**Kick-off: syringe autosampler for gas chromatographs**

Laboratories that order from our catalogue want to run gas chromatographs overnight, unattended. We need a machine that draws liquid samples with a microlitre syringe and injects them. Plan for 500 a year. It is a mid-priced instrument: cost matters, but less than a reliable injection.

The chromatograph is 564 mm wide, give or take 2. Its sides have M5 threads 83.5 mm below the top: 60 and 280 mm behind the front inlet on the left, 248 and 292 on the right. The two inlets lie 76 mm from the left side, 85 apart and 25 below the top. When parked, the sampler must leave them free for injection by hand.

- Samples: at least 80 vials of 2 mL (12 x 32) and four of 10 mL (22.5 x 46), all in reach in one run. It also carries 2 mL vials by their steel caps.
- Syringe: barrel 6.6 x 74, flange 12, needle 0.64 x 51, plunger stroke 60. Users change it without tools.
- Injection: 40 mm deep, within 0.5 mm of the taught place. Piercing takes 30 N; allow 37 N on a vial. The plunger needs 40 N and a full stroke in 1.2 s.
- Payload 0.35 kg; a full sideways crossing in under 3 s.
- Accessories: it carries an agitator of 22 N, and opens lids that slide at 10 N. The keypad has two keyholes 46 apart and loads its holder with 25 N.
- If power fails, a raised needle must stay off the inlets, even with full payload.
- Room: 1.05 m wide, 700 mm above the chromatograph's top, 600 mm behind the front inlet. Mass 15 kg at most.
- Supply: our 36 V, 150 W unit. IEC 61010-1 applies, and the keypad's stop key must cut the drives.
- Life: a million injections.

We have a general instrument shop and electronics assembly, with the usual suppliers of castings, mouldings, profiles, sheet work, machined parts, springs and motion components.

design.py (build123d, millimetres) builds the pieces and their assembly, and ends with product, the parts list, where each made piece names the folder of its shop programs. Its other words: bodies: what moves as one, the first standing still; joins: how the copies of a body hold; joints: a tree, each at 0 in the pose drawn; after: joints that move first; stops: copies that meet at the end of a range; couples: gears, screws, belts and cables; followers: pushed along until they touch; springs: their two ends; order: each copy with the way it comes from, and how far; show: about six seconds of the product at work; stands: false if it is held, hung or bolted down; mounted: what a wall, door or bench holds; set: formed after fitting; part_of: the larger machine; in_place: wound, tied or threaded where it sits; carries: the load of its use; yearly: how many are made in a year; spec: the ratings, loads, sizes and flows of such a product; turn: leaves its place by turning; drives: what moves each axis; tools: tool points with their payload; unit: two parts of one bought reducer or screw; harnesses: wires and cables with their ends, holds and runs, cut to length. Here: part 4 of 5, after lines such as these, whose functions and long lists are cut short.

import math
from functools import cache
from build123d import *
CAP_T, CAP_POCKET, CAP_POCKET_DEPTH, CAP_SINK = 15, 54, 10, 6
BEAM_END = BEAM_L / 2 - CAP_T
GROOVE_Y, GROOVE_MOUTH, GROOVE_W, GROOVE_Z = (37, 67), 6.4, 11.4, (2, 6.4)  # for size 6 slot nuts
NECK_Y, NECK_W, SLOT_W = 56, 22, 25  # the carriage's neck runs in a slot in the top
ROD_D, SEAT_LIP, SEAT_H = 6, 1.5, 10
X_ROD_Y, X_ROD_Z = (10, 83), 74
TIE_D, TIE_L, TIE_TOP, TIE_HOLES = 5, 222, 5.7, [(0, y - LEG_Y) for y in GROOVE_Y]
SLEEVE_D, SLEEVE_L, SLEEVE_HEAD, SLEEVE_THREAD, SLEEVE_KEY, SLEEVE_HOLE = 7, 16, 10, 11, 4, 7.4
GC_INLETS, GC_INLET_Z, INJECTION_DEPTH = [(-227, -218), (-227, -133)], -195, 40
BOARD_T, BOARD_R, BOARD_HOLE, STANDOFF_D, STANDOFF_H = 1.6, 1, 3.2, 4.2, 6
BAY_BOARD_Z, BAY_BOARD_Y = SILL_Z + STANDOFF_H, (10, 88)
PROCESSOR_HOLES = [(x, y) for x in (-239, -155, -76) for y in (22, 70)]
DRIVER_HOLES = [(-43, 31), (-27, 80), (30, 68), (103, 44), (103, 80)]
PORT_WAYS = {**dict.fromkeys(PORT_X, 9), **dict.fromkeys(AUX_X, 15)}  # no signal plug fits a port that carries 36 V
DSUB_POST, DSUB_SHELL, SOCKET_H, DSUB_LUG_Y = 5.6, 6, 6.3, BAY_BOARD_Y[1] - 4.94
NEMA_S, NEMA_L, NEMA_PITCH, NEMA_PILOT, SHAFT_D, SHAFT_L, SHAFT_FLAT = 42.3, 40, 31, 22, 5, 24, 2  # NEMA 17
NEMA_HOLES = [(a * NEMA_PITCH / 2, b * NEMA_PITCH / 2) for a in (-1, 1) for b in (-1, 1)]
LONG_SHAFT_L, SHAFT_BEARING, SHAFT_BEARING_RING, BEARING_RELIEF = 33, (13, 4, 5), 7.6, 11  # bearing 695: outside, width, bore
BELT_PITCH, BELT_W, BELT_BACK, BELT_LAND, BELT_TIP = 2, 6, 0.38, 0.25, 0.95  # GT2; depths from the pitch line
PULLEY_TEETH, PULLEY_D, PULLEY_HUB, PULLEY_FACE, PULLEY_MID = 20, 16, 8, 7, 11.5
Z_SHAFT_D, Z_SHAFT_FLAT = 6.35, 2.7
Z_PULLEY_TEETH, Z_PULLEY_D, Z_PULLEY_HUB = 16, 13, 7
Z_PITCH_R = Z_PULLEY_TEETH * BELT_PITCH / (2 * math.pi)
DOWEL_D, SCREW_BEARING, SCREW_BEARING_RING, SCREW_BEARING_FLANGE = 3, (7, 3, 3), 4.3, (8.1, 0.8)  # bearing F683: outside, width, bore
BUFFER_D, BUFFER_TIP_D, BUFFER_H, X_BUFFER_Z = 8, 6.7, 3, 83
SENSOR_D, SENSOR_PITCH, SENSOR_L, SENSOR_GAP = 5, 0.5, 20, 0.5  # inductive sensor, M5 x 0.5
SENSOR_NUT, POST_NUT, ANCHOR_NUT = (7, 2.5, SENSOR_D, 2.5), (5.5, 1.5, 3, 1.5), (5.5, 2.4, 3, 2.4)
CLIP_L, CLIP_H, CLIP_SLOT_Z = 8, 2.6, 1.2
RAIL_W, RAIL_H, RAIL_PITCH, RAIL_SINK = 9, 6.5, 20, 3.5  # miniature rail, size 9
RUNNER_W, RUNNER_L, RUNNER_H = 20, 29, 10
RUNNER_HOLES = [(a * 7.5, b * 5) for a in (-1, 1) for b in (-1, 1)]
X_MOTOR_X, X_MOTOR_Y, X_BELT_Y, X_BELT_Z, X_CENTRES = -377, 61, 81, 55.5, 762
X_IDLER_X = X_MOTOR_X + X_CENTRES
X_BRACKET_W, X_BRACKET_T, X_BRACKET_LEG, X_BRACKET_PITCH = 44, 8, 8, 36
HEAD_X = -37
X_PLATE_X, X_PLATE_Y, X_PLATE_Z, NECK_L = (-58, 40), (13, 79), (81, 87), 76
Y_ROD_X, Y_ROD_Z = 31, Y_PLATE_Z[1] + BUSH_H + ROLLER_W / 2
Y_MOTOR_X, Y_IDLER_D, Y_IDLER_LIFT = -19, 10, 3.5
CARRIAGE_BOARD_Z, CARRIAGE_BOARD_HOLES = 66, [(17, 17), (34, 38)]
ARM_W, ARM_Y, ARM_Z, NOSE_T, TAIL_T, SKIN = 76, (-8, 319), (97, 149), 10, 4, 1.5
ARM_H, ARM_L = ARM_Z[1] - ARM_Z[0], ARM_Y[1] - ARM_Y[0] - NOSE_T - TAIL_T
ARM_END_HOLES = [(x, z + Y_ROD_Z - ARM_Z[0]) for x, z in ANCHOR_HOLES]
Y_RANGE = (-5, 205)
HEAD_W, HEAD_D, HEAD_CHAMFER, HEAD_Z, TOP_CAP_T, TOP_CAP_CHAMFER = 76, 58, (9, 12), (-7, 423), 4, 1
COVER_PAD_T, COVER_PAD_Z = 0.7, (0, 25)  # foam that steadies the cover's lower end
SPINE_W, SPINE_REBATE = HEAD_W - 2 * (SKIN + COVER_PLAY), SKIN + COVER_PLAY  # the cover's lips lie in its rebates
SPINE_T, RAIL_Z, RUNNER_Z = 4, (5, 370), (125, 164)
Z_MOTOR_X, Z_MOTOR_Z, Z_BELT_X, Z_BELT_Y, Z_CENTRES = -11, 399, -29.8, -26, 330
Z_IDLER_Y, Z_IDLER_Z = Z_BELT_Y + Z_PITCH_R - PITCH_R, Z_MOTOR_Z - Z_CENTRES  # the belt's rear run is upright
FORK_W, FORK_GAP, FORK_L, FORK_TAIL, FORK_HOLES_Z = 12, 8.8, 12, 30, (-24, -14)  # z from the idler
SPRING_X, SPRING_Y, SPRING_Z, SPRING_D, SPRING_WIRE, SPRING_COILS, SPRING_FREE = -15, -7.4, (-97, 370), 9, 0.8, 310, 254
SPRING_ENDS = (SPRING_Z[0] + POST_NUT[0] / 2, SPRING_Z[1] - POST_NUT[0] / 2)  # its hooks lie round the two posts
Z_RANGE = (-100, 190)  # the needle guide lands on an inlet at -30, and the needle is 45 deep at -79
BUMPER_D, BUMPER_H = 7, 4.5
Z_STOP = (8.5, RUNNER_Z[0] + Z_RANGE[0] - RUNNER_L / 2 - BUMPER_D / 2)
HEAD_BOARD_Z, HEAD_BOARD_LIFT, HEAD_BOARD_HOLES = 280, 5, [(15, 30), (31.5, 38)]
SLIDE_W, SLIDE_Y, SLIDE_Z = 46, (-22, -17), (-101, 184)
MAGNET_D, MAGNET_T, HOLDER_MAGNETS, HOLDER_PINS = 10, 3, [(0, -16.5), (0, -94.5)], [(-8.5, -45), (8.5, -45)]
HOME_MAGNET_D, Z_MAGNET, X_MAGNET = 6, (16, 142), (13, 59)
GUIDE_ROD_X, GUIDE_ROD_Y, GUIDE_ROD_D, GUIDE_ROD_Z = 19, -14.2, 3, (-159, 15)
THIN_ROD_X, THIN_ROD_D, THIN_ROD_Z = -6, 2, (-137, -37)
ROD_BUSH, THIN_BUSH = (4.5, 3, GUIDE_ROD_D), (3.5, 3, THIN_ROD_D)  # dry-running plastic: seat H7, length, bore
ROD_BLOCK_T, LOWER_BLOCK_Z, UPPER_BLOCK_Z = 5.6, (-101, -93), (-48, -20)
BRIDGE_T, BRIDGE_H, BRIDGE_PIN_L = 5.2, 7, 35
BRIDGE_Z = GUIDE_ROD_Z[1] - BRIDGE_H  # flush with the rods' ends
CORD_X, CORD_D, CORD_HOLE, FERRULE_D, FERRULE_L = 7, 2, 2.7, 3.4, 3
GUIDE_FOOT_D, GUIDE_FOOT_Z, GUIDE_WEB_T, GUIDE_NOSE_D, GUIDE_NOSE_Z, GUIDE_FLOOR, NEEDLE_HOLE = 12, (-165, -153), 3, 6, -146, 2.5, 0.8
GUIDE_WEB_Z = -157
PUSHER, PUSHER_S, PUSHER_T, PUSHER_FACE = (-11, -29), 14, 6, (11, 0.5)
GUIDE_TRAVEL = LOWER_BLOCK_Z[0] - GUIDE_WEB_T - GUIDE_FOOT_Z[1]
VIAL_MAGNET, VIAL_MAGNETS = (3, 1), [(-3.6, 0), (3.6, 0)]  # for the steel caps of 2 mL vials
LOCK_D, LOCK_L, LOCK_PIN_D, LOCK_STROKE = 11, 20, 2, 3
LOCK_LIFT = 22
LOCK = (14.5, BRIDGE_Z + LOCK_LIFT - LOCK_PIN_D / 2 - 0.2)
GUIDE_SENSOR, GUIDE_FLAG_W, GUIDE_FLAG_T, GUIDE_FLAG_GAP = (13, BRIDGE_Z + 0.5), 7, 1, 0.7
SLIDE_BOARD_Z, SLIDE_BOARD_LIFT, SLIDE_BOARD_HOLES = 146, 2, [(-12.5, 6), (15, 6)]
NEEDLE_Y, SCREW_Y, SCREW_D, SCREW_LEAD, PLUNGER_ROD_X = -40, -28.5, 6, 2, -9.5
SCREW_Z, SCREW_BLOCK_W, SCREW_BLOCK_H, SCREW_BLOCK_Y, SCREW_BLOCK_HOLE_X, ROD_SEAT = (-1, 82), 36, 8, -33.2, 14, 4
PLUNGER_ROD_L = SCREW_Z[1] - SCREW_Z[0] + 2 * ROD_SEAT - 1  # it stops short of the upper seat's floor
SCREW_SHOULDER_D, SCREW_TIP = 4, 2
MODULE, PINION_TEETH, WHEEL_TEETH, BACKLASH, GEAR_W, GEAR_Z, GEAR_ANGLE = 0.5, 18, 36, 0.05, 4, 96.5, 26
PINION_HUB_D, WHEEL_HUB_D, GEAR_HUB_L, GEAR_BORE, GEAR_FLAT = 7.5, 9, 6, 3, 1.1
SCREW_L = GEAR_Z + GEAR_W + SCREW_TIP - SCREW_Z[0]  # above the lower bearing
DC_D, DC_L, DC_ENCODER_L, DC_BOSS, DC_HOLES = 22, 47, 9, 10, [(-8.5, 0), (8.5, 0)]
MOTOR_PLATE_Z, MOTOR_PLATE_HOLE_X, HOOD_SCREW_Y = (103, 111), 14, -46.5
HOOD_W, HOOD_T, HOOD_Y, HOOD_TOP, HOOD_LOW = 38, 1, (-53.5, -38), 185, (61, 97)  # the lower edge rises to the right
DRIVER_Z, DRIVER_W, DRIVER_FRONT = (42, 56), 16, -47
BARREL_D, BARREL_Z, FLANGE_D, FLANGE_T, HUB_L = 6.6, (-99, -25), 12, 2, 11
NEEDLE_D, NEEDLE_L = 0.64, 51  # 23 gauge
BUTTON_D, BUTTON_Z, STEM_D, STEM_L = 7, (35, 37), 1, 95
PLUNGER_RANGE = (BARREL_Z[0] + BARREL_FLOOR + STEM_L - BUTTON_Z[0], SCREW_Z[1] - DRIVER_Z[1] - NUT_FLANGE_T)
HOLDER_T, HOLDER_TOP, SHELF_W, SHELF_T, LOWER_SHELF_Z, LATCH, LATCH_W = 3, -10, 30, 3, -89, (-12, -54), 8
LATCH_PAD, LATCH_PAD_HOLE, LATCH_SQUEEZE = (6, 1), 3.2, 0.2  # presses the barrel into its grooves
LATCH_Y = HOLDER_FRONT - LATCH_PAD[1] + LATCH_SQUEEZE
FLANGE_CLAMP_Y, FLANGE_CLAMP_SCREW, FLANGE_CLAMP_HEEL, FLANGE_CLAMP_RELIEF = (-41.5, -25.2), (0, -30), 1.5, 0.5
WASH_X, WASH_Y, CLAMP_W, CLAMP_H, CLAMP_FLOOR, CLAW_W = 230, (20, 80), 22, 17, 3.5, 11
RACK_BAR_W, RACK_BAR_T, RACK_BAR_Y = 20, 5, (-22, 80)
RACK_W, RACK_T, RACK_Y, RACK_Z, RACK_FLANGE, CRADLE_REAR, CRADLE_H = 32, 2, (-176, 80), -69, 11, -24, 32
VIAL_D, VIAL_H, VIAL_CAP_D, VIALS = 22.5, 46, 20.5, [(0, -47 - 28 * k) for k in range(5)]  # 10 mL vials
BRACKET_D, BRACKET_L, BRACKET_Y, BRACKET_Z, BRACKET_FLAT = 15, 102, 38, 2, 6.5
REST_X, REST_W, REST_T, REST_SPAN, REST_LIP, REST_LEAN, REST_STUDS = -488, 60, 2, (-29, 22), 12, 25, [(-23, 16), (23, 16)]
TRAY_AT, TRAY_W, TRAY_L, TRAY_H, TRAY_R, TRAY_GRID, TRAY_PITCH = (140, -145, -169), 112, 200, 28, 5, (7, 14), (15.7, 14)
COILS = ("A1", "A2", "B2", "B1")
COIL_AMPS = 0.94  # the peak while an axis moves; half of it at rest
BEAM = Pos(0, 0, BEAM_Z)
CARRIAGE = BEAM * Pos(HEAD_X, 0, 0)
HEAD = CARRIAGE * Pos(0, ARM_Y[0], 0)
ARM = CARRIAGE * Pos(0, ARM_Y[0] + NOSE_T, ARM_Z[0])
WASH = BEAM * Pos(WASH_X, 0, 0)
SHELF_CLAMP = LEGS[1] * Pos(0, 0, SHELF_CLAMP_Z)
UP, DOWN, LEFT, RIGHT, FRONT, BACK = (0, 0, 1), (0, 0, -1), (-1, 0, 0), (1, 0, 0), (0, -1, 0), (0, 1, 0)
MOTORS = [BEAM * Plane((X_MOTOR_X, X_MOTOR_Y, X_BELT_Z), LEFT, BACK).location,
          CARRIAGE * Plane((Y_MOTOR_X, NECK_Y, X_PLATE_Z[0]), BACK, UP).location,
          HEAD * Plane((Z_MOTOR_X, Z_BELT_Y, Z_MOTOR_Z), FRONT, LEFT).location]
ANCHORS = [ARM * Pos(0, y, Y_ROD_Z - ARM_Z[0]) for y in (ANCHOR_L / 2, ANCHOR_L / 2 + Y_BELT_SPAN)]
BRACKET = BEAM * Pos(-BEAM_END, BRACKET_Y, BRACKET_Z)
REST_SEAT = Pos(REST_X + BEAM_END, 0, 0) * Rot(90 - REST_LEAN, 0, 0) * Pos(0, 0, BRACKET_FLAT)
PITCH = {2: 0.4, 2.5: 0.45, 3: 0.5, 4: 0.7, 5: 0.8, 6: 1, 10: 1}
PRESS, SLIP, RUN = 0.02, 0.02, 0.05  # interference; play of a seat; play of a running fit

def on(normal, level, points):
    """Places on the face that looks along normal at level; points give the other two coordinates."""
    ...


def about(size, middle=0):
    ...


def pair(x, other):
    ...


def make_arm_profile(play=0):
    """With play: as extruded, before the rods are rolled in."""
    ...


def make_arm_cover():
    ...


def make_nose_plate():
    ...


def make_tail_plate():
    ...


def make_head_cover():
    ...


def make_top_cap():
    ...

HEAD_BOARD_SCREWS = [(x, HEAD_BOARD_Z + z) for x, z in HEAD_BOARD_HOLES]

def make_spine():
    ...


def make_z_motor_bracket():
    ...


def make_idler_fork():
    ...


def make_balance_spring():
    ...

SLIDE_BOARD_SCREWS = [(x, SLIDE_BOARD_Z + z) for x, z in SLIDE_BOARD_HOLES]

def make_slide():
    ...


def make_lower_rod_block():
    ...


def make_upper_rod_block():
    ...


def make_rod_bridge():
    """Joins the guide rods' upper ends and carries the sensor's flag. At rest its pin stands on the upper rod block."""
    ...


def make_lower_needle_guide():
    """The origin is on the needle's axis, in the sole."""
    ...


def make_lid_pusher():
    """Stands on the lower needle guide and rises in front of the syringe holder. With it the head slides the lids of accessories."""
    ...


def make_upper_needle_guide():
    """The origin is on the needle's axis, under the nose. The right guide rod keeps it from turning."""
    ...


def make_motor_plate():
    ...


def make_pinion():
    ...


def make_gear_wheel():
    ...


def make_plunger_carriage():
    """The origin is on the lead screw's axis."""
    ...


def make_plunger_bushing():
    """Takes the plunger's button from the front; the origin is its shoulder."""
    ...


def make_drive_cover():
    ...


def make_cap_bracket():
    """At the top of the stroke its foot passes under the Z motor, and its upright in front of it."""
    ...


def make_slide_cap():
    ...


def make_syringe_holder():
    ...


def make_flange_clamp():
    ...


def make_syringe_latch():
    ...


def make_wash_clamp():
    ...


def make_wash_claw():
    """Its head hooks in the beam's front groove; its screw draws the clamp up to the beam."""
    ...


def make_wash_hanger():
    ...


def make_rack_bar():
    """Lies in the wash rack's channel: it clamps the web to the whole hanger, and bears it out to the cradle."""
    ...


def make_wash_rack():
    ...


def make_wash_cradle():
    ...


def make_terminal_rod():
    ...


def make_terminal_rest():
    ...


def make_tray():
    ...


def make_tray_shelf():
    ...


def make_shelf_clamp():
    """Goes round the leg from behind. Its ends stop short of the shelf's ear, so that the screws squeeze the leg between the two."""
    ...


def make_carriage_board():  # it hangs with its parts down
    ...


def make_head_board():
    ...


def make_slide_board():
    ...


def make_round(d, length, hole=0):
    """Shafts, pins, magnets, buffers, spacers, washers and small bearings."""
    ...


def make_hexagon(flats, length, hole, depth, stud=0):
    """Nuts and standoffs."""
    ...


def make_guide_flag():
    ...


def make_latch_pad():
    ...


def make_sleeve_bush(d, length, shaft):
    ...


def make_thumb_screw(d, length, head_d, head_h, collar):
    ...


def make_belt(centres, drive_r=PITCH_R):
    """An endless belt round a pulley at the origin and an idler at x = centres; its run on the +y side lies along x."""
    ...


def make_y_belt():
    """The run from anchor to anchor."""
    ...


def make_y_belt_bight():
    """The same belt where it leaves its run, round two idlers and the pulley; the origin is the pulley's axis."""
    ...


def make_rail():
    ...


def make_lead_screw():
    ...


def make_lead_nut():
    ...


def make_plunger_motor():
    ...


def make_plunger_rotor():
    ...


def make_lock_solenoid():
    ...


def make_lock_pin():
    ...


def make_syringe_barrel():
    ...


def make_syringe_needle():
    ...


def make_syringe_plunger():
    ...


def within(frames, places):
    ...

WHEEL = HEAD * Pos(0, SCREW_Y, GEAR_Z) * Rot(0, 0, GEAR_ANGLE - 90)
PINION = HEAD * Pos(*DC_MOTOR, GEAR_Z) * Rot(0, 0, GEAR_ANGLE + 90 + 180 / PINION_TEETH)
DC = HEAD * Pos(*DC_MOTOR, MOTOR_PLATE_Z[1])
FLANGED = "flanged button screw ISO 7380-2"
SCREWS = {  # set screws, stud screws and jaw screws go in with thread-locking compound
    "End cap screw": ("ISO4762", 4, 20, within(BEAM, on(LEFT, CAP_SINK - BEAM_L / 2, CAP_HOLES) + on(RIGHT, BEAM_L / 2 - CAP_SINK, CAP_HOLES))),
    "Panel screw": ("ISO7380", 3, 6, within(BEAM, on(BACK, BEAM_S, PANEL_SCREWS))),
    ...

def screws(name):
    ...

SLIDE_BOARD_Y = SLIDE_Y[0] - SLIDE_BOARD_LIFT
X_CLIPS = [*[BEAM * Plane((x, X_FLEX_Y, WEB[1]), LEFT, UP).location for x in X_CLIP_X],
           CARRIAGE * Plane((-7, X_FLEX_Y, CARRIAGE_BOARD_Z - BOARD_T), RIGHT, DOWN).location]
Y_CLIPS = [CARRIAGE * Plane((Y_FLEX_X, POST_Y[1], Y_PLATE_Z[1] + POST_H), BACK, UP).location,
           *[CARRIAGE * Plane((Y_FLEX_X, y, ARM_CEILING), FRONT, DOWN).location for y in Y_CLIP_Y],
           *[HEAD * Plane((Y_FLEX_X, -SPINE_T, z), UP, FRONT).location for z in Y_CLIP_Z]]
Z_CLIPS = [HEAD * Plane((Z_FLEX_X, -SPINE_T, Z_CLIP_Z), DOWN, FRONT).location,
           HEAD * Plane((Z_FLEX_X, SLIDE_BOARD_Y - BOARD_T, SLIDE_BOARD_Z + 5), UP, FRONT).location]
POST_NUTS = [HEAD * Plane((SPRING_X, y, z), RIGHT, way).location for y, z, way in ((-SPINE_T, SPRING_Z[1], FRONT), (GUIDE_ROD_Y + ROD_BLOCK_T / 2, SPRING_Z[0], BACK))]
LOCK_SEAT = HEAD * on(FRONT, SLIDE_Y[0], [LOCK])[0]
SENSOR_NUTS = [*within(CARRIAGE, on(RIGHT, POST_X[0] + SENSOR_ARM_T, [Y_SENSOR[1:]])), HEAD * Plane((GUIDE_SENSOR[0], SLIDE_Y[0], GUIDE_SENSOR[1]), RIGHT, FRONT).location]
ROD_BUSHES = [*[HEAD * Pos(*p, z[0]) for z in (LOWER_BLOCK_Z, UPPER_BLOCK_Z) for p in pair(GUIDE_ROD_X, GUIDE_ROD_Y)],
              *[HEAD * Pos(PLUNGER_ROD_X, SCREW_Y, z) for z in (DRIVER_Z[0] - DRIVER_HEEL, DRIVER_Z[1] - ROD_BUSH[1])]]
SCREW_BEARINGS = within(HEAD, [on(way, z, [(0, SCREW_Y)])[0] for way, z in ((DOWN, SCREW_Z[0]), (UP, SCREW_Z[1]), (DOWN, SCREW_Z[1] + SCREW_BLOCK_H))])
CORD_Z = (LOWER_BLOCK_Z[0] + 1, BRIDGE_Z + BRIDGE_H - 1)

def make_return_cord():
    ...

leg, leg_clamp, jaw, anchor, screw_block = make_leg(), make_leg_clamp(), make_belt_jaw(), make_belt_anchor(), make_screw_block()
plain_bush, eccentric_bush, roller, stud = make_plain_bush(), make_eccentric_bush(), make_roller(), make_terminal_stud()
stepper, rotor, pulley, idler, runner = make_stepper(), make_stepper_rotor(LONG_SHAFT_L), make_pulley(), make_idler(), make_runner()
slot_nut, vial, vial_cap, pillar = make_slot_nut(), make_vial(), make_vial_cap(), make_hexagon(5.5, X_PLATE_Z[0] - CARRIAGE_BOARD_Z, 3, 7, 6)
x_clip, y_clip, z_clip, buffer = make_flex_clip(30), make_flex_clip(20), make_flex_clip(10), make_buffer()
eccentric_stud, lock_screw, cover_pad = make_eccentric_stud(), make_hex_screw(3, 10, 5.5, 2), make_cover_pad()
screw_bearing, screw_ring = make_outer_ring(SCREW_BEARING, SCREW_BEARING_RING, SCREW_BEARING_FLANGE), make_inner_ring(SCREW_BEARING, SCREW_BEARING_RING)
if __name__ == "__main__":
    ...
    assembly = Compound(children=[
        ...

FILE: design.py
        *[CARRIAGE * Pos(*p, CARRIAGE_BOARD_Z) * pillar for p in CARRIAGE_BOARD_HOLES],  # Board pillar
        CARRIAGE * Plane((0, 0, CARRIAGE_BOARD_Z), RIGHT, DOWN).location * make_carriage_board(),  # Carriage board-1
        CARRIAGE * Pos(Y_MOTOR_X, NECK_Y, Y_ROD_Z) * make_y_belt_bight(),  # Y belt bight-1
        ANCHORS[0] * make_y_belt(),  # Y belt-1
        *[p * y_clip for p in Y_CLIPS],  # Y cable clip
        ARM * make_arm_profile(),  # Arm profile-1
        ARM * make_arm_cover(),  # Arm cover-1
        ARM * make_nose_plate(),  # Nose plate-1
        ARM * Pos(0, ARM_L, 0) * make_tail_plate(),  # Tail plate-1
        *[p * make_round(ROD_D, ARM_L) for p in within(ARM, on(BACK, 0, pair(Y_ROD_X, Y_ROD_Z - ARM_Z[0])))],  # Y guide rod
        *[p * anchor for p in ANCHORS],  # Belt anchor
        *[p * make_hexagon(*ANCHOR_NUT) for p in within(ARM, on(FRONT, ARM_L, ARM_END_HOLES))],  # Anchor nut
        HEAD * make_spine(),  # Spine-1
        HEAD * make_head_cover(),  # Head cover-1
        *[HEAD * Pos(x, 0, 0) * cover_pad for x in about(SPINE_W + COVER_PAD_T)],  # Cover pad
        HEAD * Pos(0, 0, HEAD_Z[1]) * make_top_cap(),  # Top cap-1
        HEAD * Pos(0, -SPINE_T, RAIL_Z[0]) * make_rail(),  # Rail-1
        *[HEAD * Pos(0, -SPINE_T, z) * runner for z in RUNNER_Z],  # Runner
        HEAD * on(FRONT, -SPINE_T, [Z_STOP])[0] * make_round(BUMPER_D, BUMPER_H, 3),  # Bumper-1
        HEAD * Pos(Z_MOTOR_X, Z_BELT_Y, Z_MOTOR_Z) * make_z_motor_bracket(),  # Z motor bracket-1
        HEAD * Pos(Z_BELT_X, Z_IDLER_Y, Z_IDLER_Z) * make_idler_fork(),  # Idler fork-1
        HEAD * Plane((Z_BELT_X, Z_IDLER_Y, Z_IDLER_Z), DOWN, RIGHT).location * idler,  # Idler-2
        HEAD * on(RIGHT, Z_BELT_X - FORK_W / 2, [(Z_IDLER_Y, Z_IDLER_Z)])[0] * make_round(SHAFT_D, FORK_W),  # Idler pin-1
        HEAD * Plane((Z_BELT_X - BELT_W / 2, Z_BELT_Y, Z_MOTOR_Z), DOWN, RIGHT).location * make_belt(Z_CENTRES, Z_PITCH_R),  # Z belt-1
        HEAD * Pos(SPRING_X, SPRING_Y, SPRING_ENDS[0]) * make_balance_spring(),  # Balance spring-1
        *[p * make_round(6, HEAD_BOARD_LIFT, 3.2) for p in within(HEAD, on(FRONT, -SPINE_T, HEAD_BOARD_SCREWS))],  # Head board spacer
        HEAD * Plane((0, -SPINE_T - HEAD_BOARD_LIFT, HEAD_BOARD_Z), RIGHT, FRONT).location * make_head_board(),  # Head board-1
        *[p * z_clip for p in Z_CLIPS],  # Z cable clip
        HEAD * make_slide(),  # Slide-1
        HEAD * on(BACK, SLIDE_Y[1] - MAGNET_T / 2, [Z_MAGNET])[0] * make_round(HOME_MAGNET_D, MAGNET_T),  # Home magnet-2
        HEAD * Pos(0, GUIDE_ROD_Y, LOWER_BLOCK_Z[0]) * make_lower_rod_block(),  # Lower rod block-1
        HEAD * Pos(0, GUIDE_ROD_Y, UPPER_BLOCK_Z[0]) * make_upper_rod_block(),  # Upper rod block-1
        HEAD * Pos(0, GUIDE_ROD_Y, BRIDGE_Z) * make_rod_bridge(),  # Rod bridge-1
        HEAD * Pos(GUIDE_SENSOR[0], SLIDE_Y[1] + GUIDE_FLAG_GAP, BRIDGE_Z) * make_guide_flag(),  # Guide flag-1
        *[p * make_sleeve_bush(*ROD_BUSH) for p in ROD_BUSHES],  # Rod bush
        *[HEAD * Pos(THIN_ROD_X, GUIDE_ROD_Y, z[0]) * make_sleeve_bush(*THIN_BUSH) for z in (LOWER_BLOCK_Z, UPPER_BLOCK_Z)],  # Thin rod bush
        *[HEAD * Pos(*p, GUIDE_ROD_Z[0]) * make_round(GUIDE_ROD_D, GUIDE_ROD_Z[1] - GUIDE_ROD_Z[0]) for p in pair(GUIDE_ROD_X, GUIDE_ROD_Y)],  # Needle guide rod
        HEAD * Pos(THIN_ROD_X, GUIDE_ROD_Y, THIN_ROD_Z[0]) * make_round(THIN_ROD_D, THIN_ROD_Z[1] - THIN_ROD_Z[0]),  # Upper guide rod-1
        HEAD * Pos(THIN_ROD_X, GUIDE_ROD_Y, LOWER_BLOCK_Z[1]) * make_round(4, 3, THIN_ROD_D + RUN),  # Rod collar-1
        HEAD * Pos(0, GUIDE_ROD_Y, UPPER_BLOCK_Z[1]) * make_round(DOWEL_D, BRIDGE_PIN_L),  # Bridge pin-1
        HEAD * Pos(0, NEEDLE_Y, GUIDE_FOOT_Z[0]) * make_lower_needle_guide(),  # Lower needle guide-1
        HEAD * Pos(*PUSHER, GUIDE_WEB_Z + GUIDE_WEB_T) * make_lid_pusher(),  # Lid pusher-1
        HEAD * Pos(0, NEEDLE_Y, GUIDE_NOSE_Z) * make_upper_needle_guide(),  # Upper needle guide-1
        *[HEAD * Pos(x, NEEDLE_Y + y, GUIDE_FOOT_Z[0]) * make_round(*VIAL_MAGNET) for x, y in VIAL_MAGNETS],  # Vial magnet
        HEAD * Pos(CORD_X, GUIDE_ROD_Y, CORD_Z[0]) * make_return_cord(),  # Return cord-1
        *[p * make_hexagon(*SENSOR_NUT) for p in SENSOR_NUTS],  # Sensor nut
        *[p * make_hexagon(*POST_NUT) for p in POST_NUTS],  # Post nut
        LOCK_SEAT * make_lock_solenoid(),  # Lock solenoid-1
        LOCK_SEAT * make_lock_pin(),  # Lock pin-1
        *[HEAD * Pos(0, SCREW_Y, z) * Rot(0, turn, 0) * screw_block for z, turn in zip(SCREW_Z, (0, 180))],  # Screw block
        *[p * screw_bearing for p in SCREW_BEARINGS],  # Screw bearing
        *[p * screw_ring for p in SCREW_BEARINGS],  # Screw bearing inner ring
        WHEEL * Pos(0, 0, GEAR_W) * make_hexagon(*POST_NUT),  # Preload nut-1
        HEAD * Pos(PLUNGER_ROD_X, SCREW_Y, SCREW_Z[0] - ROD_SEAT) * make_round(GUIDE_ROD_D, PLUNGER_ROD_L),  # Plunger guide rod-1
        HEAD * Pos(0, SCREW_Y, SCREW_Z[0]) * Rot(0, 0, GEAR_ANGLE - 90) * make_lead_screw(),  # Lead screw-1
        HEAD * Pos(0, SCREW_Y, DRIVER_Z[0]) * make_lead_nut(),  # Lead nut-1
        HEAD * Pos(0, SCREW_Y, DRIVER_Z[0]) * make_plunger_carriage(),  # Plunger carriage-1
        HEAD * Pos(0, NEEDLE_Y, DRIVER_Z[0]) * make_plunger_bushing(),  # Plunger bushing-1
        HEAD * Pos(0, NEEDLE_Y, BUTTON_Z[1] + 20) * make_thumb_screw(3, 20, 9, 4, 0),  # Plunger thumb screw-1
        WHEEL * make_gear_wheel(),  # Gear wheel-1
        PINION * make_pinion(),  # Pinion-1
        HEAD * Pos(0, 0, MOTOR_PLATE_Z[0]) * make_motor_plate(),  # Motor plate-1
        DC * make_plunger_motor(),  # Plunger motor-1
        PINION * Pos(0, 0, MOTOR_PLATE_Z[1] - GEAR_Z) * make_plunger_rotor(),  # Plunger rotor-1
        HEAD * make_drive_cover(),  # Drive cover-1
        HEAD * Pos(0, 0, SLIDE_Z[1]) * make_cap_bracket(),  # Cap bracket-1
        HEAD * Plane((0, HOOD_Y[0] + HOOD_T, 0), RIGHT, FRONT).location * make_slide_cap(),  # Slide cap-1
        *[p * make_round(6, SLIDE_BOARD_LIFT, 3.2) for p in within(HEAD, on(FRONT, SLIDE_Y[0], SLIDE_BOARD_SCREWS))],  # Slide board spacer
        HEAD * Plane((0, SLIDE_BOARD_Y, SLIDE_BOARD_Z), RIGHT, FRONT).location * make_slide_board(),  # Slide board-1
        HEAD * make_syringe_holder(),  # Syringe holder-1
        *[p * make_round(MAGNET_D, MAGNET_T) for way in (BACK, FRONT) for p in within(HEAD, on(way, SLIDE_Y[0], HOLDER_MAGNETS))],  # Holder magnet
        *[p * make_round(DOWEL_D, 8) for p in within(HEAD, on(FRONT, SLIDE_Y[1], HOLDER_PINS))],  # Holder pin
        HEAD * Pos(0, 0, BARREL_Z[1]) * make_flange_clamp(),  # Flange clamp-1
        HEAD * Pos(*FLANGE_CLAMP_SCREW, BARREL_Z[1] + SHELF_T) * make_thumb_screw(3, 8, 9, 4, 0),  # Clamp screw-1
        HEAD * Plane((LATCH[0], LATCH_Y, LATCH[1]), RIGHT, FRONT).location * make_syringe_latch(),  # Syringe latch-1
        HEAD * on(BACK, LATCH_Y, [(0, LATCH[1])])[0] * make_latch_pad(),  # Latch pad-1
        HEAD * on(FRONT, LATCH_Y - HOLDER_T, [LATCH])[0] * make_thumb_screw(3, 8, 9, 4, 0),  # Latch screw-1
        HEAD * Pos(0, NEEDLE_Y, BARREL_Z[0]) * make_syringe_barrel(),  # Syringe barrel-1
        HEAD * Pos(0, NEEDLE_Y, BARREL_Z[0]) * make_syringe_needle(),  # Syringe needle-1
        HEAD * Pos(0, NEEDLE_Y, BUTTON_Z[0]) * make_syringe_plunger(),  # Syringe plunger-1
        WASH * make_wash_clamp(),  # Wash clamp-1
        WASH * make_wash_claw(),  # Wash claw-1
        WASH * Pos(0, GROOVE_Y[1], 0) * slot_nut,  # Slot nut-5
        WASH * Pos(0, 0, RACK_Z) * make_wash_hanger(),  # Wash hanger-1
        WASH * Pos(0, 0, RACK_Z) * make_wash_rack(),  # Wash rack-1
        WASH * Pos(0, 0, RACK_Z - RACK_T - RACK_BAR_T / 2) * make_rack_bar(),  # Rack bar-1
        WASH * Pos(0, 0, RACK_Z) * make_wash_cradle(),  # Wash cradle-1
        *[WASH * Pos(*p, RACK_Z - CRADLE_H + RACK_T) * vial for p in VIALS],  # Vial
        *[WASH * Pos(*p, RACK_Z - CRADLE_H + RACK_T + VIAL_H) * vial_cap for p in VIALS],  # Vial cap
        BRACKET * make_terminal_rod(),  # Terminal rod-1
        BRACKET * REST_SEAT * make_terminal_rest(),  # Terminal rest-1
        *[BRACKET * REST_SEAT * Pos(*p, REST_T) * stud for p in REST_STUDS],  # Terminal stud
        BRACKET * on(DOWN, -BRACKET_D / 2, [(-CAP_T / 2, 0)])[0] * make_thumb_screw(5, 16, 20, 10, 2),  # Bracket knob-1

        BEAM * make_tray_shelf(),  # Tray shelf-1
        SHELF_CLAMP * make_shelf_clamp(),  # Shelf clamp-1
        BEAM * Pos(*TRAY_AT) * make_tray(),  # Tray-1
        *screws("End cap screw"),  # End cap screw
        *screws("Panel screw"),  # Panel screw
        *screws("Bay board screw"),  # Bay board screw
        *screws("X motor screw"),  # X motor screw
        *screws("X bracket screw"),  # X bracket screw
        *screws("Leg clamp screw"),  # Leg clamp screw
        *screws("Groove screw"),  # Groove screw
        *screws("Foot screw"),  # Foot screw
        *screws("Mounting screw"),  # Mounting screw
        *screws("Shelf screw"),  # Shelf screw
        *screws("Claw screw"),  # Claw screw
        *screws("Hanger screw"),  # Hanger screw
        *screws("Rack screw"),  # Rack screw
        *screws("Rest screw"),  # Rest screw
        *screws("Pulley screw"),  # Pulley screw
        *screws("Jaw screw"),  # Jaw screw
        *screws("Y motor screw"),  # Y motor screw
        *screws("Belt post screw"),  # Belt post screw
        *screws("Roller screw"),  # Roller screw
        *screws("Stud screw"),  # Stud screw
        *screws("Neck screw"),  # Neck screw
        *screws("Y idler screw"),  # Y idler screw
        *screws("Y bridge screw"),  # Y bridge screw
        *screws("Post screw"),  # Post screw
        *screws("Carriage board screw"),  # Carriage board screw
        *screws("Skid screw"),  # Skid screw
        *screws("Nose screw"),  # Nose screw
        *screws("Tail screw"),  # Tail screw
        *screws("Front anchor screw"),  # Front anchor screw
        *screws("Rear anchor screw"),  # Rear anchor screw
        *screws("Arm cover screw"),  # Arm cover screw
        *screws("Head screw"),  # Head screw
        *screws("Rail screw"),  # Rail screw
        *screws("Z motor screw"),  # Z motor screw
        *screws("Z bracket screw"),  # Z bracket screw
        *screws("Fork screw"),  # Fork screw
        *screws("Bumper screw"),  # Bumper screw
        *screws("Head board screw"),  # Head board screw
        *screws("Top cap screw"),  # Top cap screw
        *screws("Upper spring post"),  # Upper spring post
        *screws("Lower spring post"),  # Lower spring post
        *screws("Runner screw"),  # Runner screw
        *screws("Rod block screw"),  # Rod block screw
        *screws("Screw block screw"),  # Screw block screw
        *screws("Motor plate screw"),  # Motor plate screw
        *screws("Plunger motor screw"),  # Plunger motor screw
        *screws("Drive cover screw"),  # Drive cover screw
        *screws("Cap bracket screw"),  # Cap bracket screw
        *screws("Slide cap screw"),  # Slide cap screw
        *screws("Slide board screw"),  # Slide board screw
        *screws("Pusher screw"),  # Pusher screw
        *screws("Bridge screw"),  # Bridge screw
        *screws("Gear screw"),  # Gear screw
    ])


# ---------------------------------------------------------------- Product
def copies(name, *numbers):
    return [f"{name}-{k}" for k in numbers or [1]]


def ones(*names):
    return [f"{name}-1" for name in names]


def every(*names):
    return [f"{name}-{k + 1}" for name in names for k in range(len(SCREWS[name][3]))]


def spot(frame, *point):
    return [round(v, 3) for v in (frame * Pos(*point or (0, 0, 0))).position]


def heading(frame, way=UP):
    return [round(v, 6) for v in (frame * Pos(*way)).position - frame.position]


def put(names, way, travel=30):
    return {"put": names, "from": way, "travel": travel}


def drive_in(name, *numbers, travel=0):
    _, _, length, places = SCREWS[name]
    return put(copies(name, *numbers) if numbers else every(name), heading(places[numbers[0] - 1 if numbers else 0]), travel or length + 12)


def group(name, first, *steps):
    return {"group": name, "steps": [{"put": first}, *steps]}


def thread(male, d, start, end, pitch=None):
    return {"male": male, "d": d, "pitch": pitch or PITCH[d], "from": start, "to": end}


def bought(name, material, finish, grams, **more):
    return {"bought": name, "material": material, "finish": finish, "grams": grams, **more}


CREAM, GREY, BLACK, SLATE, BRIGHT, BLACK_ZINC = "#e3ddc4 paint", "#d8d9d6 paint", "black anodised", "#4a4f6b paint", "anodised aluminium", "black steel"
PROFILE, PLATE, SHEET, STAINLESS = "aluminium 6063-T6", "aluminium 6061-T6", "aluminium 5052-H32", "stainless steel 303"
MADE = {
    "Beam": (PROFILE, BRIGHT), "Beam cover": (PROFILE, CREAM), "Left end cap": (PLATE, GREY), "Right end cap": (PLATE, GREY),
    "Rear panel": (SHEET, GREY), "Leg": (PROFILE, GREY), "Leg clamp": (PLATE, BLACK),
    "Left foot": (PROFILE, GREY), "Right foot": (PROFILE, GREY),
    "X motor bracket": (PLATE, BRIGHT), "Idler stud": (STAINLESS, "stainless steel"), "Belt jaw": (PLATE, BRIGHT), "Belt post": (PLATE, BRIGHT),
    "X carriage": (PLATE, BLACK), "Y carriage": (PLATE, BLACK), "Sensor post": (PLATE, BRIGHT), "Cable post": (PLATE, BRIGHT), "Cable skid": (SHEET, BRIGHT),
    "Plain bush": (STAINLESS, "stainless steel"), "Eccentric bush": (STAINLESS, "stainless steel"),
    "Arm profile": (PROFILE, BRIGHT), "Arm cover": (PROFILE, CREAM), "Nose plate": (PLATE, GREY), "Tail plate": (PLATE, GREY), "Belt anchor": (PLATE, BRIGHT),
    "Spine": ("mild steel S235", BLACK_ZINC), "Head cover": (PROFILE, CREAM), "Top cap": (PLATE, GREY), "Z motor bracket": (PLATE, BRIGHT), "Idler fork": (PLATE, BLACK),
    "Balance spring": ("spring steel", "steel"), "Slide": (PLATE, BLACK), "Lower rod block": (PLATE, BLACK), "Upper rod block": (PLATE, BLACK),
    "Rod bridge": (PLATE, BLACK), "Lower needle guide": (PLATE, BLACK), "Upper needle guide": (PLATE, BLACK),
    "Screw block": (PLATE, BLACK), "Motor plate": (PLATE, BLACK), "Pinion": (STAINLESS, "stainless steel"), "Gear wheel": ("brass C360", "brass"),
    "Plunger carriage": (PLATE, BRIGHT), "Plunger bushing": (STAINLESS, "stainless steel"), "Drive cover": (SHEET, SLATE), "Slide cap": (SHEET, SLATE),
    "Cap bracket": (PLATE, BLACK), "Syringe holder": (PLATE, BLACK), "Syringe latch": ("acetal (POM)", "black plastic"),
    "Wash clamp": (PLATE, GREY), "Wash claw": (PROFILE, BRIGHT), "Wash hanger": (PROFILE, GREY), "Wash rack": (SHEET, GREY), "Wash cradle": (SHEET, GREY),
    "Terminal rod": (PLATE, BRIGHT), "Terminal rest": (SHEET, GREY), "Terminal stud": (STAINLESS, "stainless steel"), "Tray": ("PP", "#f2d91e plastic"),
    "Processor board": ("FR4", "green"), "Motor board": ("FR4", "green"), "Carriage board": ("FR4", "green"), "Head board": ("FR4", "green"), "Slide board": ("FR4", "green"),
    "Eccentric stud": (STAINLESS, "stainless steel"), "Rack bar": ("mild steel S235", GREY),
    "X bearing cap": (PLATE, BRIGHT), "Y bearing bridge": (PLATE, BRIGHT), "Flange clamp": ("acetal (POM)", "black plastic"), "Lid pusher": (PLATE, BRIGHT),
    "Tray shelf": (SHEET, GREY), "Shelf clamp": (PLATE, GREY),
}
ROLLED = ("Beam", "Arm profile")
STEPPERS = {name: f"NEMA stepper motor 17, 42 x 40, shaft {shaft} with flat, {length} long, 0.42 N m, 0.7 A winding"
            for name, shaft, length in (("Stepper", SHAFT_D, LONG_SHAFT_L), ("Z stepper", Z_SHAFT_D, SHAFT_L))}
FLANGED_BEARING = "flanged ball bearing F683ZZ, 3 x 7 x 3"
DC_NAME = "coreless DC motor 22 x 47, 36 V, 0.45 A, 0.028 N m at 4400 rpm, with encoder"
LEAD_SCREW = "lead screw 6 x 2 with preloaded polymer nut, ends machined"
SOLENOID = "tubular push solenoid 11 x 20, 36 V 3 W, stroke 3, with return spring"
SYRINGE = "microlitre syringe 50 uL, scale 60, needle 23 gauge x 51"
Y_BELT = "timing belt GT2, 6 wide, open, 344 long"
BOUGHT = {
    **{name: bought(unit, "steel", "black paint", 205, threads=[thread(False, 3, (*p, 0), (*p, -4.5)) for p in NEMA_HOLES]) for name, unit in STEPPERS.items()},
    **{f"{name} rotor": bought(unit, "steel", "ground steel", 75) for name, unit in STEPPERS.items()},
    **{name: bought(f"timing pulley GT2, {teeth} teeth, 6 mm belt, bore {shaft}, for one set screw", "aluminium 6061", "aluminium", grams,
                    threads=[thread(False, 3, (0, shaft / 2, PULLEY_HUB / 2), (0, d / 2, PULLEY_HUB / 2))])
       for name, teeth, d, shaft, grams in (("Pulley", PULLEY_TEETH, PULLEY_D, SHAFT_D, 6), ("Z pulley", Z_PULLEY_TEETH, Z_PULLEY_D, Z_SHAFT_D, 2.8))},
    "Idler": bought("idler pulley GT2, 20 teeth, with ball bearings, bore 5", "aluminium 6061", "aluminium", 5),
    "X belt": bought(f"timing belt GT2, 6 wide, made endless to length, {2 * X_CENTRES + PULLEY_TEETH * BELT_PITCH} long", "rubber", "black rubber", 12, flexible=True),
    "Z belt": bought(f"timing belt GT2, 6 wide, endless, {2 * Z_CENTRES + (PULLEY_TEETH + Z_PULLEY_TEETH) * BELT_PITCH // 2} long", "rubber", "black rubber", 5, flexible=True),
    "Y belt": bought(Y_BELT, "rubber", "black rubber", 2.2, flexible=True),
    "Y belt bight": bought(Y_BELT, "rubber", "black rubber", 0.3, flexible=True),
    "Roller": bought("track roller LFR 50/5-6, double-row ball bearing", "bearing steel", "ground steel", 9),
    "X guide rod": bought(f"hardened ground shaft 6 h6 x {2 * BEAM_END:g}", "hardened shaft steel", "ground steel", 177),
    "Y guide rod": bought(f"hardened ground shaft 6 h6 x {ARM_L}", "hardened shaft steel", "ground steel", 69),
    "Needle guide rod": bought("hardened ground stainless shaft 3 h6 x 174", "stainless steel 420", "ground steel", 9.6),
    "Sensor flag": bought("steel disc 5 x 2", "steel", "black steel", 0.3),
    "Upper guide rod": bought("ground stainless shaft 2 h6 x 100", "stainless steel 420", "ground steel", 2.5),
    "Plunger guide rod": bought(f"ground stainless shaft 3 h6 x {PLUNGER_ROD_L}", "stainless steel 420", "ground steel", 5),
    "Rod collar": bought("steel sleeve 2 x 4 x 3", "steel", "black steel", 0.2),
    "Rail": bought(f"profile rail miniature 9, {RAIL_Z[1] - RAIL_Z[0]} long", "bearing steel", "ground steel", 139),
    "Runner": bought("ball carriage for profile rail miniature 9, 1.86 kN", "bearing steel", "ground steel", 16,
                     threads=[thread(False, 3, (x, -RUNNER_H, z), (x, 3 - RUNNER_H, z)) for x, z in RUNNER_HOLES]),
    "Lead screw": bought(LEAD_SCREW, STAINLESS, "stainless steel", 17, threads=[thread(True, GEAR_BORE, (0, 0, SCREW_L - SCREW_TIP - 1.5), (0, 0, SCREW_L))]),
    "Lead nut": bought(LEAD_SCREW, "acetal (POM)", "black plastic", 1.2, threads=[thread(True, 10, (0, 0, 1), (0, 0, DRIVER_Z[1] - DRIVER_Z[0]))]),
    "Plunger motor": bought(DC_NAME, "steel", "black steel", 80, threads=[thread(False, 2, (*p, 0), (*p, 4)) for p in DC_HOLES]),
    "Plunger rotor": bought(DC_NAME, "steel", "ground steel", 20),
    "Lock solenoid": bought(SOLENOID, "steel", "black steel", 12, threads=[thread(True, 6, (0, 0, 0), (0, 0, -4.5))]),
    "Lock pin": bought(SOLENOID, "steel", "steel", 1.2),
    "Proximity sensor": bought("inductive proximity sensor M5 x 0.5, flush, range 1.5, 5 V, NPN, with lead", STAINLESS, "black steel", 4,
                               threads=[thread(True, SENSOR_D, (0, 0, 0), (0, 0, SENSOR_L), SENSOR_PITCH)]),
    "Grommet": bought("flanged nylon cable bush 6 x 7 x 16", "PA6", "black plastic", 0.2),
    "Serial port": bought("D-sub 9 connector, pins, right-angled, for boards", "PBT-GF30", "nickel", 8),
    "Supply socket": bought("Micro-Fit connector header 2x2, latching, 600 V, 5 A a pin, right-angled, for boards", "PBT-GF30", "black plastic", 1),
    "Signal port": bought("D-sub 9 connector, sockets, right-angled, for boards", "PBT-GF30", "nickel", 8),
    "Auxiliary port": bought("D-sub 15 connector, sockets, right-angled, for boards", "PBT-GF30", "nickel", 11),
    "Terminal plug": bought("D-sub 9 cable plug, pins, moulded onto its lead", "PVC", "dark grey plastic", 18),
    "Syringe barrel": bought(SYRINGE, "glass", "clear", 6),
    "Syringe needle": bought(SYRINGE, "stainless steel 304", "stainless steel", 0.7),
    "Syringe plunger": bought(SYRINGE, "stainless steel 304", "stainless steel", 1.2),
    "Return cord": bought("elastic cord 2 mm with crimped ferrules, 97 long when free", "rubber", "black rubber", 0.7, flexible=True),
    "Vial": bought("vial 10 mL, 22.5 x 46", "glass", "clear", 11),
    "Vial cap": bought("push-on vial cap 20 with slit septum", "LDPE", "#b9c6e2 plastic", 0.7),
    "Buffer": {"bought": f"FOOT {BUFFER_D}x{BUFFER_H}"},
    "Bumper": bought("rubber bumper 7 x 4.5 with steel sleeve, bore 3", "rubber", "black rubber", 0.3),
    "Cover pad": bought("self-adhesive foam strip 0.7 x 2, 25 long", "foam", "black rubber", 0.02),
    "Home magnet": {"bought": f"MAGNET {HOME_MAGNET_D}x{MAGNET_T}"},
    "Holder magnet": {"bought": f"MAGNET {MAGNET_D}x{MAGNET_T}"},
    "Vial magnet": {"bought": "MAGNET 3x1"},
    "Y idler bearing": {"bought": "BEARING 623"},
    "Shaft bearing": {"bought": "BEARING 695"},
    "Shaft bearing inner ring": {"bought": "BEARING 695"},
    "Screw bearing": bought(FLANGED_BEARING, "bearing steel", "ground steel", 0.4),
    "Screw bearing inner ring": bought(FLANGED_BEARING, "bearing steel", "ground steel", 0.15),
    "Preload nut": {"bought": "ISO4035 M3"},
    **{name: bought(f"plain sleeve bush {hole} x {d} x {length}, dry-running plastic", "acetal (POM)", "grey plastic", grams)
       for name, (d, length, hole), grams in (("Rod bush", ROD_BUSH, 0.04), ("Thin rod bush", THIN_BUSH, 0.03))},
    "Guide flag": bought(f"steel shim {GUIDE_FLAG_W} x {BRIDGE_H} x {GUIDE_FLAG_T}", "steel", "black steel", 0.4),
    "Latch pad": bought(f"push-in silicone bumper {LATCH_PAD[0]} x {LATCH_PAD[1]}, for a hole of {LATCH_PAD_HOLE}", "silicone", "black rubber", 0.06),
    "Neck dowel": {"bought": "ISO2338 3x10"},
    "Holder pin": {"bought": "ISO2338 3x8"},
    "Bridge pin": {"bought": f"ISO2338 {DOWEL_D}x{BRIDGE_PIN_L}"},
    "Stop pin": {"bought": "ISO2338 4x16"},
    "Idler pin": {"bought": "ISO2338 5x12"},
    "Idler clip": {"bought": "DIN6799 4"},
    "Idler nut": {"bought": "ISO4032 M4"},
    "Sensor nut": bought("sensor lock nut, fine thread M5 x 0.5, 7 across flats", "brass", "nickel", 0.5, threads=[thread(False, SENSOR_D, (0, 0, 0), (0, 0, SENSOR_NUT[1]), SENSOR_PITCH)]),
    "Post nut": {"bought": "ISO4035 M3"},
    "Anchor nut": {"bought": "ISO4032 M3"},
    "Stud lock screw": {"bought": "ISO4017 M3x10"},
    "Idler washer": bought("large washer ISO 7093 M4", "steel", "zinc steel", 0.8),
    "Standoff": {"bought": f"STANDOFF M3x{STANDOFF_H}"},
    "Board pillar": bought("brass pillar M3, 15 high, with stud", "brass", "brass", 3,
                           threads=[thread(False, 3, (0, 0, 0), (0, 0, 7)), thread(True, 3, (0, 0, 15), (0, 0, 21))]),
    "Y idler spacer": bought("steel spacer 3.2 x 5 x 3.5", "steel", "zinc steel", 0.3),
    "Head board spacer": bought("round spacer M3 x 5, bore 3.2, outside 6, nylon", "PA6", "white plastic", 0.1),
    "Slide board spacer": bought("round spacer M3 x 2, bore 3.2, outside 6, nylon", "PA6", "white plastic", 0.05),
    "Slot nut": bought("slot nut size 6, M5", "steel", "zinc steel", 4, threads=[thread(False, 5, (0, 0, 0.5), (0, 0, 6))]),
    "Tie rod": bought(f"threaded rod DIN 976 M{TIE_D} x {TIE_L}", "steel", "zinc steel", 27, threads=[thread(True, TIE_D, (0, 0, 0), (0, 0, TIE_L))]),
    "Sleeve nut": bought(f"countersunk sleeve nut M{TIE_D} x {SLEEVE_L}, head {SLEEVE_HEAD}, hexagon socket {SLEEVE_KEY}", "steel", "zinc steel", 3,
                         threads=[thread(False, TIE_D, (0, 0, SLEEVE_L), (0, 0, SLEEVE_L - SLEEVE_THREAD))]),
    "Bracket knob": bought("knurled knob screw M5 x 16, head 20", "steel", "black plastic", 7, threads=[thread(True, 5, (0, 0, 0), (0, 0, -16))]),
    **{name: bought("knurled thumb screw M3 x 8, head 9", "steel", "black plastic", 1, threads=[thread(True, 3, (0, 0, 0), (0, 0, -8))]) for name in ("Latch screw", "Clamp screw")},
    "Plunger thumb screw": bought("knurled thumb screw M3 x 20, head 9", "steel", "#8c1c2c plastic", 1.5, threads=[thread(True, 3, (0, 0, 0), (0, 0, -20))]),
    **{f"{axis} cable clip": bought(f"self-adhesive clamp for a {ways}-way flat cable", "PA6", "grey plastic", 0.3) for axis, ways in (("X", 30), ("Y", 20), ("Z", 10))},
    **{name: {"bought": f"{standard} M{d}x{length}"} for name, (standard, d, length, _) in SCREWS.items()},
    **{name: bought(f"{FLANGED} M3 x {SCREWS[name][2]}", "steel", "black steel", grams, threads=[thread(True, 3, (0, 0, 0), (0, 0, -SCREWS[name][2]))])
       for name, grams in (("Roller screw", 1.1), ("Stud screw", 0.6))},
    "Mounting screw": {"bought": "ISO7380 M5x16", "hosted": True},
}


def motor_of(k):
    return [f"Stepper-{k}", f"Stepper rotor-{k}"] if k < 3 else ones("Z stepper", "Z stepper rotor")


def bearing(name, k):
    return [f"{name} bearing-{k}", f"{name} bearing inner ring-{k}"]


def rotor_of(k):
    return [motor_of(k)[1], ("Pulley-1", "Pulley-2", "Z pulley-1")[k - 1], f"Pulley screw-{k}"]


def motor_steps(k, screw):
    out = heading(MOTORS[k - 1])
    return [put(motor_of(k), [-v for v in out], 40), drive_in(screw), put([rotor_of(k)[1]], out), drive_in("Pulley screw", k)]


def roller_steps(way, *numbers):
    bushes = copies("Plain bush", 1, 2) + copies("Eccentric stud", 1, 2) + copies("Plain bush", 3, 4) + copies("Eccentric bush", 1, 2)
    fixings = copies("Roller screw", 1, 2) + copies("Stud screw", 1, 2) + copies("Roller screw", 3, 4, 5, 6)
    return [put([bushes[k - 1] for k in numbers], way), put(copies("Roller", *numbers), way), put([fixings[k - 1] for k in numbers], way)]


X_RANGE = (X_MOTOR_X + X_BRACKET_W / 2 + BUFFER_H - X_PLATE_X[0] - HEAD_X, BEAM_END - BUFFER_H - X_PLATE_X[1] - HEAD_X)
UPPER_GUIDE_TRAVEL = LOWER_BLOCK_Z[0] - THIN_ROD_Z[0] - GUIDE_WEB_T
DEGREES_PER_MM = 360 / (PULLEY_TEETH * BELT_PITCH)
NEEDLE_TIP = BARREL_Z[0] - HUB_L - NEEDLE_L
OVER_VIAL = {"x": WASH_X - HEAD_X, "y": ARM_Y[0] + NEEDLE_Y - VIALS[3][1]}
ON_CAP = RACK_Z - CRADLE_H + RACK_T + VIAL_H + 1.5 - GUIDE_FOOT_Z[0]
OVER_INLET = {"x": GC_INLETS[0][0] - HEAD_X, "y": ARM_Y[0] + NEEDLE_Y - GC_INLETS[0][1]}
ON_INLET, PIERCE = GC_INLET_Z - GUIDE_FOOT_Z[0], INJECTION_DEPTH + NEEDLE_TIP - GUIDE_FOOT_Z[0]
CLEAR_OF_CAPS, DIP, DRAW = ON_CAP + 25, 38, 50


def socket(board, ref, **more):
    return {"board": f"{board} board-1", "ref": ref, **more}


def rear_socket(copy, x, **more):
    return {"on": copy, "by": f"D-sub {PORT_WAYS[x]}", "at": spot(BEAM, x, BAY_BOARD_Y[1] + DSUB_SHELL, BAY_BOARD_Z + BOARD_T + SOCKET_H), "out": BACK, "row": RIGHT, **more}


def clip(axis, k):
    frame = {"X": X_CLIPS, "Y": Y_CLIPS, "Z": Z_CLIPS}[axis][k - 1]
    return {"by": f"{axis} cable clip-{k}", "at": spot(frame, 0, 0, CLIP_SLOT_Z), "along": heading(frame, RIGHT), "row": heading(frame, BACK)}


def tape(copy, at, along):
    return {"by": "tape", "on": copy, "at": at, "along": along}


def flat_cable(name, after, nets, start, end, runs, clips=()):
    """clips: for each clip, the copy after which it is closed on the cable."""
    holds = {f"clip {k}": {**clip(name[0], k), "after": step} for k, step in enumerate(clips, 1)}
    return {"name": name, "after": after, "ends": {"start": start, "end": end}, "holds": holds, "runs": runs,
            "cables": [{"kind": f"FFC {len(nets)}-way 0.5 pitch", "from": "start", "to": "end",
                        "cores": [[net, str(k + 1), str(k + 1 if clips else len(nets) - k), "white", FLEX_AMPS.get(net, 0.01)] for k, net in enumerate(nets)]}]}


def lead(name, after, unit, frame, at, out, plug, way, wires, holds=None):
    """The wires that a bought unit comes with, to their plug on a board."""
    return {"name": name, "after": after, "holds": holds or {}, "runs": [["unit", *way, "plug"]],
            "ends": {"unit": {"on": unit, "by": "lead", "at": spot(frame, *at), "out": heading(frame, out), "row": heading(frame, RIGHT), "pitch": 1}, "plug": plug},
            "wires": [[net, f"unit.{k}", f"plug.{k}", wire, amps] for k, (net, wire, amps) in enumerate(wires, 1)]}


def coil_wires(axis):
    return [(f"{axis}_{coil}", f"AWG26 {colour}", COIL_AMPS) for coil, colour in zip(COILS, ("black", "green", "blue", "red"))]


def sensor_wires(net):
    return [("+5V", "AWG30 brown", 0.01), (net, "AWG30 black", 0.01), ("GND", "AWG30 blue", 0.01)]


def outside_cable(name, kind, d, plug, length, way, out, cores, far=None):
    end = {"on": far, "by": "mould"} if far else {"by": "open"}
    return {"name": name, "ends": {"plug": plug, "far": {**end, "at": spot(BEAM, *way[-1]), "out": out}},
            "runs": [["plug", length, *[spot(BEAM, *p) for p in way[:-1]], "far"]],
            "cables": [{"kind": kind, "d": d, "from": "plug", "to": "far", "cores": [[net, str(pin), str(k), colour, amps] for k, (net, pin, colour, amps) in enumerate(cores, 1)]}]}


PROCESSOR_PORTS, DRIVER_PORTS = copies("Serial port", 1, 2, 3) + copies("Signal port", 1, 2), copies("Auxiliary port", 1, 2) + ones("Supply socket")
FLEX_AMPS = {"+5V": 0.05, "GND": 0.05, "+36V_LOCK": 0.1, "LOCK": 0.1, "PLUNGER_1": 0.45, "PLUNGER_2": 0.45, **{f"{a}_{c}": COIL_AMPS / 2 for a in "YZ" for c in COILS}}

product = {
    "name": "Gas chromatograph autosampler",
    "yearly": 500,
    "part_of": "gas chromatograph",
    "stands": False,
    "mounted": ones("Left foot", "Right foot"),  # bolted to the chromatograph's sides
    "pieces": {**{name: {"folder": name.lower().replace(" ", "_"), "material": material, "finish": finish, **({"set": True} if name in ROLLED else {})}
                  for name, (material, finish) in MADE.items()}, **BOUGHT},
    "bodies": {
        "frame": ["Beam-1"],
        "carriage": [*ones("X carriage", "Y carriage", "Cable skid", "Belt post", "Belt jaw", "Carriage board", "Proximity sensor", "Sensor nut", "Y belt bight", "Y cable clip"),
                     *ones("Sensor post", "Cable post", "Grommet", "Y bearing bridge"), "Stepper-2", "Shaft bearing-2", "X cable clip-3", *copies("Roller", *range(1, 9)),
                     *[c for name in ("Plain bush", "Y idler bearing") for c in copies(name, 1, 2, 3, 4)],
                     *[c for name in ("Neck dowel", "Stop pin", "Y idler spacer", "Board pillar", "Jaw screw", "Eccentric bush", "Eccentric stud", "Stud lock screw") for c in copies(name, 1, 2)],
                     *every("Y motor screw", "Belt post screw", "Roller screw", "Stud screw", "Neck screw", "Y idler screw", "Y bridge screw", "Post screw", "Carriage board screw", "Skid screw")],
        "arm": [*ones("Arm profile", "Arm cover", "Nose plate", "Tail plate", "Y belt", "Spine", "Head cover", "Top cap", "Rail", "Bumper", "Z motor bracket",
                      "Idler fork", "Idler pin", "Z belt", "Balance spring", "Post nut", "Head board", "Z cable clip"),
                "Z stepper-1", "Sensor flag-1", *copies("Belt jaw", 2, 3), *copies("Jaw screw", 3, 4, 5, 6), *copies("Buffer", 3, 4), *copies("Y cable clip", 2, 3, 4, 5),
                *[c for name in ("Y guide rod", "Belt anchor", "Anchor nut", "Cover pad", "Head board spacer") for c in copies(name, 1, 2)],
                *every("Nose screw", "Tail screw", "Front anchor screw", "Rear anchor screw", "Arm cover screw", "Head screw", "Rail screw", "Z motor screw", "Z bracket screw",
                       "Fork screw", "Bumper screw", "Head board screw", "Top cap screw", "Upper spring post")],
        "slide": [*ones("Slide", "Lower rod block", "Upper rod block", "Return cord", "Lock solenoid", "Plunger guide rod", "Motor plate", "Plunger motor",
                        "Drive cover", "Cap bracket", "Slide cap", "Slide board", "Syringe holder", "Syringe latch", "Latch screw", "Syringe barrel", "Syringe needle"),
                  "Belt jaw-4", "Buffer-5", "Home magnet-2", "Proximity sensor-2", "Sensor nut-2", "Post nut-2", "Z cable clip-2", *copies("Jaw screw", 7, 8), *copies("Holder magnet", 1, 2, 3, 4),
                  *ones("Flange clamp", "Clamp screw", "Latch pad"), *copies("Screw bearing", 1, 2, 3), *copies("Rod bush", 1, 2, 3, 4),
                  *[c for name in ("Runner", "Screw block", "Thin rod bush", "Slide board spacer", "Holder pin") for c in copies(name, 1, 2)],
                  *every("Lower spring post", "Runner screw", "Rod block screw", "Screw block screw", "Motor plate screw", "Plunger motor screw",
                         "Drive cover screw", "Cap bracket screw", "Slide cap screw", "Slide board screw")],
        "plunger": ones("Plunger carriage", "Lead nut", "Plunger bushing", "Plunger thumb screw", "Syringe plunger") + copies("Rod bush", 5, 6),
        "lower guide": [*ones("Lower needle guide", "Rod bridge", "Bridge pin", "Guide flag", "Lid pusher"), *copies("Needle guide rod", 1, 2), *copies("Vial magnet", 1, 2),
                        *every("Bridge screw", "Pusher screw")],
        "upper guide": ones("Upper needle guide", "Upper guide rod", "Rod collar"),
        "lock": ["Lock pin-1"],
        "x rotor": [*rotor_of(1), "Shaft bearing inner ring-1"], "y rotor": [*rotor_of(2), "Shaft bearing inner ring-2"], "z rotor": rotor_of(3),
        "x idler": ["Idler-1"], "z idler": ["Idler-2"],
        "lead screw": ones("Lead screw", "Gear wheel", "Gear screw", "Preload nut") + copies("Screw bearing inner ring", 1, 2, 3),
        "plunger rotor": [*ones("Plunger rotor", "Pinion"), "Gear screw-2"],
    },
    "joins": [
        *[[c, "Beam-1", "crimp"] for c in copies("X guide rod", 1, 2)],  # the seats' lips are rolled onto the rods
        *[[c, "Arm profile-1", "crimp"] for c in copies("Y guide rod", 1, 2)],
        *[[c, "Rear panel-1", "press"] for c in copies("Standoff", *range(1, len(PROCESSOR_HOLES + DRIVER_HOLES) + 1))],
        *[[c, f"{seat}-1", "press"] for name, seat in (("Neck dowel", "X carriage"), ("Stop pin", "Y carriage"), ("Holder pin", "Slide"),
                                                       ("Needle guide rod", "Lower needle guide"), ("Terminal stud", "Terminal rest")) for c in copies(name, 1, 2)],
        *[[*ones(a, b), "press"] for a, b in (("Idler pin", "Idler fork"), ("Bridge pin", "Rod bridge"), ("Plunger bushing", "Plunger carriage"), ("Latch pad", "Syringe latch"))],
        *[[f"{name}-{k + 1}", seat, "press"] for name, seats in {
            "Screw bearing": copies("Screw block", 1, 2, 2), "Shaft bearing": ones("X bearing cap", "Y bearing bridge"),
            "Screw bearing inner ring": copies("Lead screw", 1, 1, 1), "Shaft bearing inner ring": copies("Stepper rotor", 1, 2),  # light push fits
            "Rod bush": [c for c in ones("Lower rod block", "Upper rod block", "Plunger carriage") for _ in range(2)],
            "Thin rod bush": ones("Lower rod block", "Upper rod block")}.items() for k, seat in enumerate(seats)],
        *[[f"Vial cap-{k}", f"Vial-{k}", "press"] for k in range(1, 6)],  # the caps snap over the vials' rims
        *[[f"Vial-{k}", "Wash cradle-1", "rests"] for k in range(1, 6)],
        ["Tray-1", "Tray shelf-1", "rests"],
        ["Wash cradle-1", "Wash rack-1", "weld"],  # TIG, at both ends
        *[[c, "Processor board-1", "solder"] for c in PROCESSOR_PORTS],
        *[[c, "Motor board-1", "solder"] for c in DRIVER_PORTS],
        *[[f"{name}-{k + 1}", seat, "glue"] for name, seats in {
            "Buffer": ["X motor bracket-1", "Right end cap-1", "Belt anchor-1", "Belt anchor-2", "Slide-1"],
            "Upper guide rod": ones("Upper needle guide"), "Rod collar": ones("Upper guide rod"), "Plunger guide rod": ones("Screw block"),  # retaining compound
            "Sensor flag": ones("Belt anchor"), "Guide flag": ones("Rod bridge"),
            "Grommet": ones("Y carriage"), "Cover pad": ones("Spine", "Spine"),
            "Home magnet": ones("Right end cap", "Slide"),
            "Holder magnet": ones("Slide", "Slide", "Syringe holder", "Syringe holder"),
            "Vial magnet": ones("Lower needle guide", "Lower needle guide"),
            "X cable clip": ones("Beam", "Beam", "Carriage board"),
            "Y cable clip": ones("Cable post", "Arm profile", "Arm profile", "Spine", "Spine"),
            "Z cable clip": ones("Spine", "Slide board")}.items() for k, seat in enumerate(seats)],
    ],
    "joints": [
        {"name": "x", "type": "slide", "on": "frame", "moves": "carriage", "at": spot(CARRIAGE, 0, sum(X_ROD_Y) / 2, X_ROD_Z), "axis": RIGHT, "range": X_RANGE, "after": {"z": Z_RANGE[1]}},
        {"name": "y", "type": "slide", "on": "carriage", "moves": "arm", "at": spot(CARRIAGE, 0, NECK_Y, Y_ROD_Z), "axis": FRONT, "range": Y_RANGE},
        {"name": "z", "type": "slide", "on": "arm", "moves": "slide", "at": spot(HEAD, 0, -SPINE_T - RAIL_H / 2, sum(RUNNER_Z) / 2), "axis": UP, "range": Z_RANGE},
        {"name": "plunger", "type": "slide", "on": "slide", "moves": "plunger", "at": spot(HEAD, 0, SCREW_Y, DRIVER_Z[0]), "axis": UP, "range": PLUNGER_RANGE},
        {"name": "needle guide", "type": "slide", "on": "slide", "moves": "lower guide", "at": spot(HEAD, 0, GUIDE_ROD_Y, LOWER_BLOCK_Z[1]), "axis": UP, "range": [0, GUIDE_TRAVEL]},
        {"name": "upper guide", "type": "slide", "on": "slide", "moves": "upper guide", "at": spot(HEAD, THIN_ROD_X, GUIDE_ROD_Y, LOWER_BLOCK_Z[1]), "axis": UP, "range": [0, UPPER_GUIDE_TRAVEL]},
        {"name": "guide lock", "type": "slide", "on": "slide", "moves": "lock", "at": spot(HEAD, LOCK[0], SLIDE_Y[0], LOCK[1]), "axis": BACK, "range": [0, LOCK_STROKE], "after": {"needle guide": LOCK_LIFT}},
        *[{"name": f"{axis} motor", "type": "hinge", "on": link, "moves": f"{axis} rotor", "at": spot(m), "axis": heading(m)} for axis, link, m in zip("xyz", ("frame", "carriage", "arm"), MOTORS)],
        {"name": "x idler", "type": "hinge", "on": "frame", "moves": "x idler", "at": spot(BEAM, X_IDLER_X, X_BELT_Y, X_BELT_Z), "axis": BACK},
        {"name": "z idler", "type": "hinge", "on": "arm", "moves": "z idler", "at": spot(HEAD, Z_BELT_X, Z_IDLER_Y, Z_IDLER_Z), "axis": LEFT},
        {"name": "lead screw", "type": "hinge", "on": "slide", "moves": "lead screw", "at": spot(HEAD, 0, SCREW_Y, SCREW_Z[1]), "axis": UP},
        {"name": "plunger motor", "type": "hinge", "on": "slide", "moves": "plunger rotor", "at": spot(DC), "axis": UP},
    ],
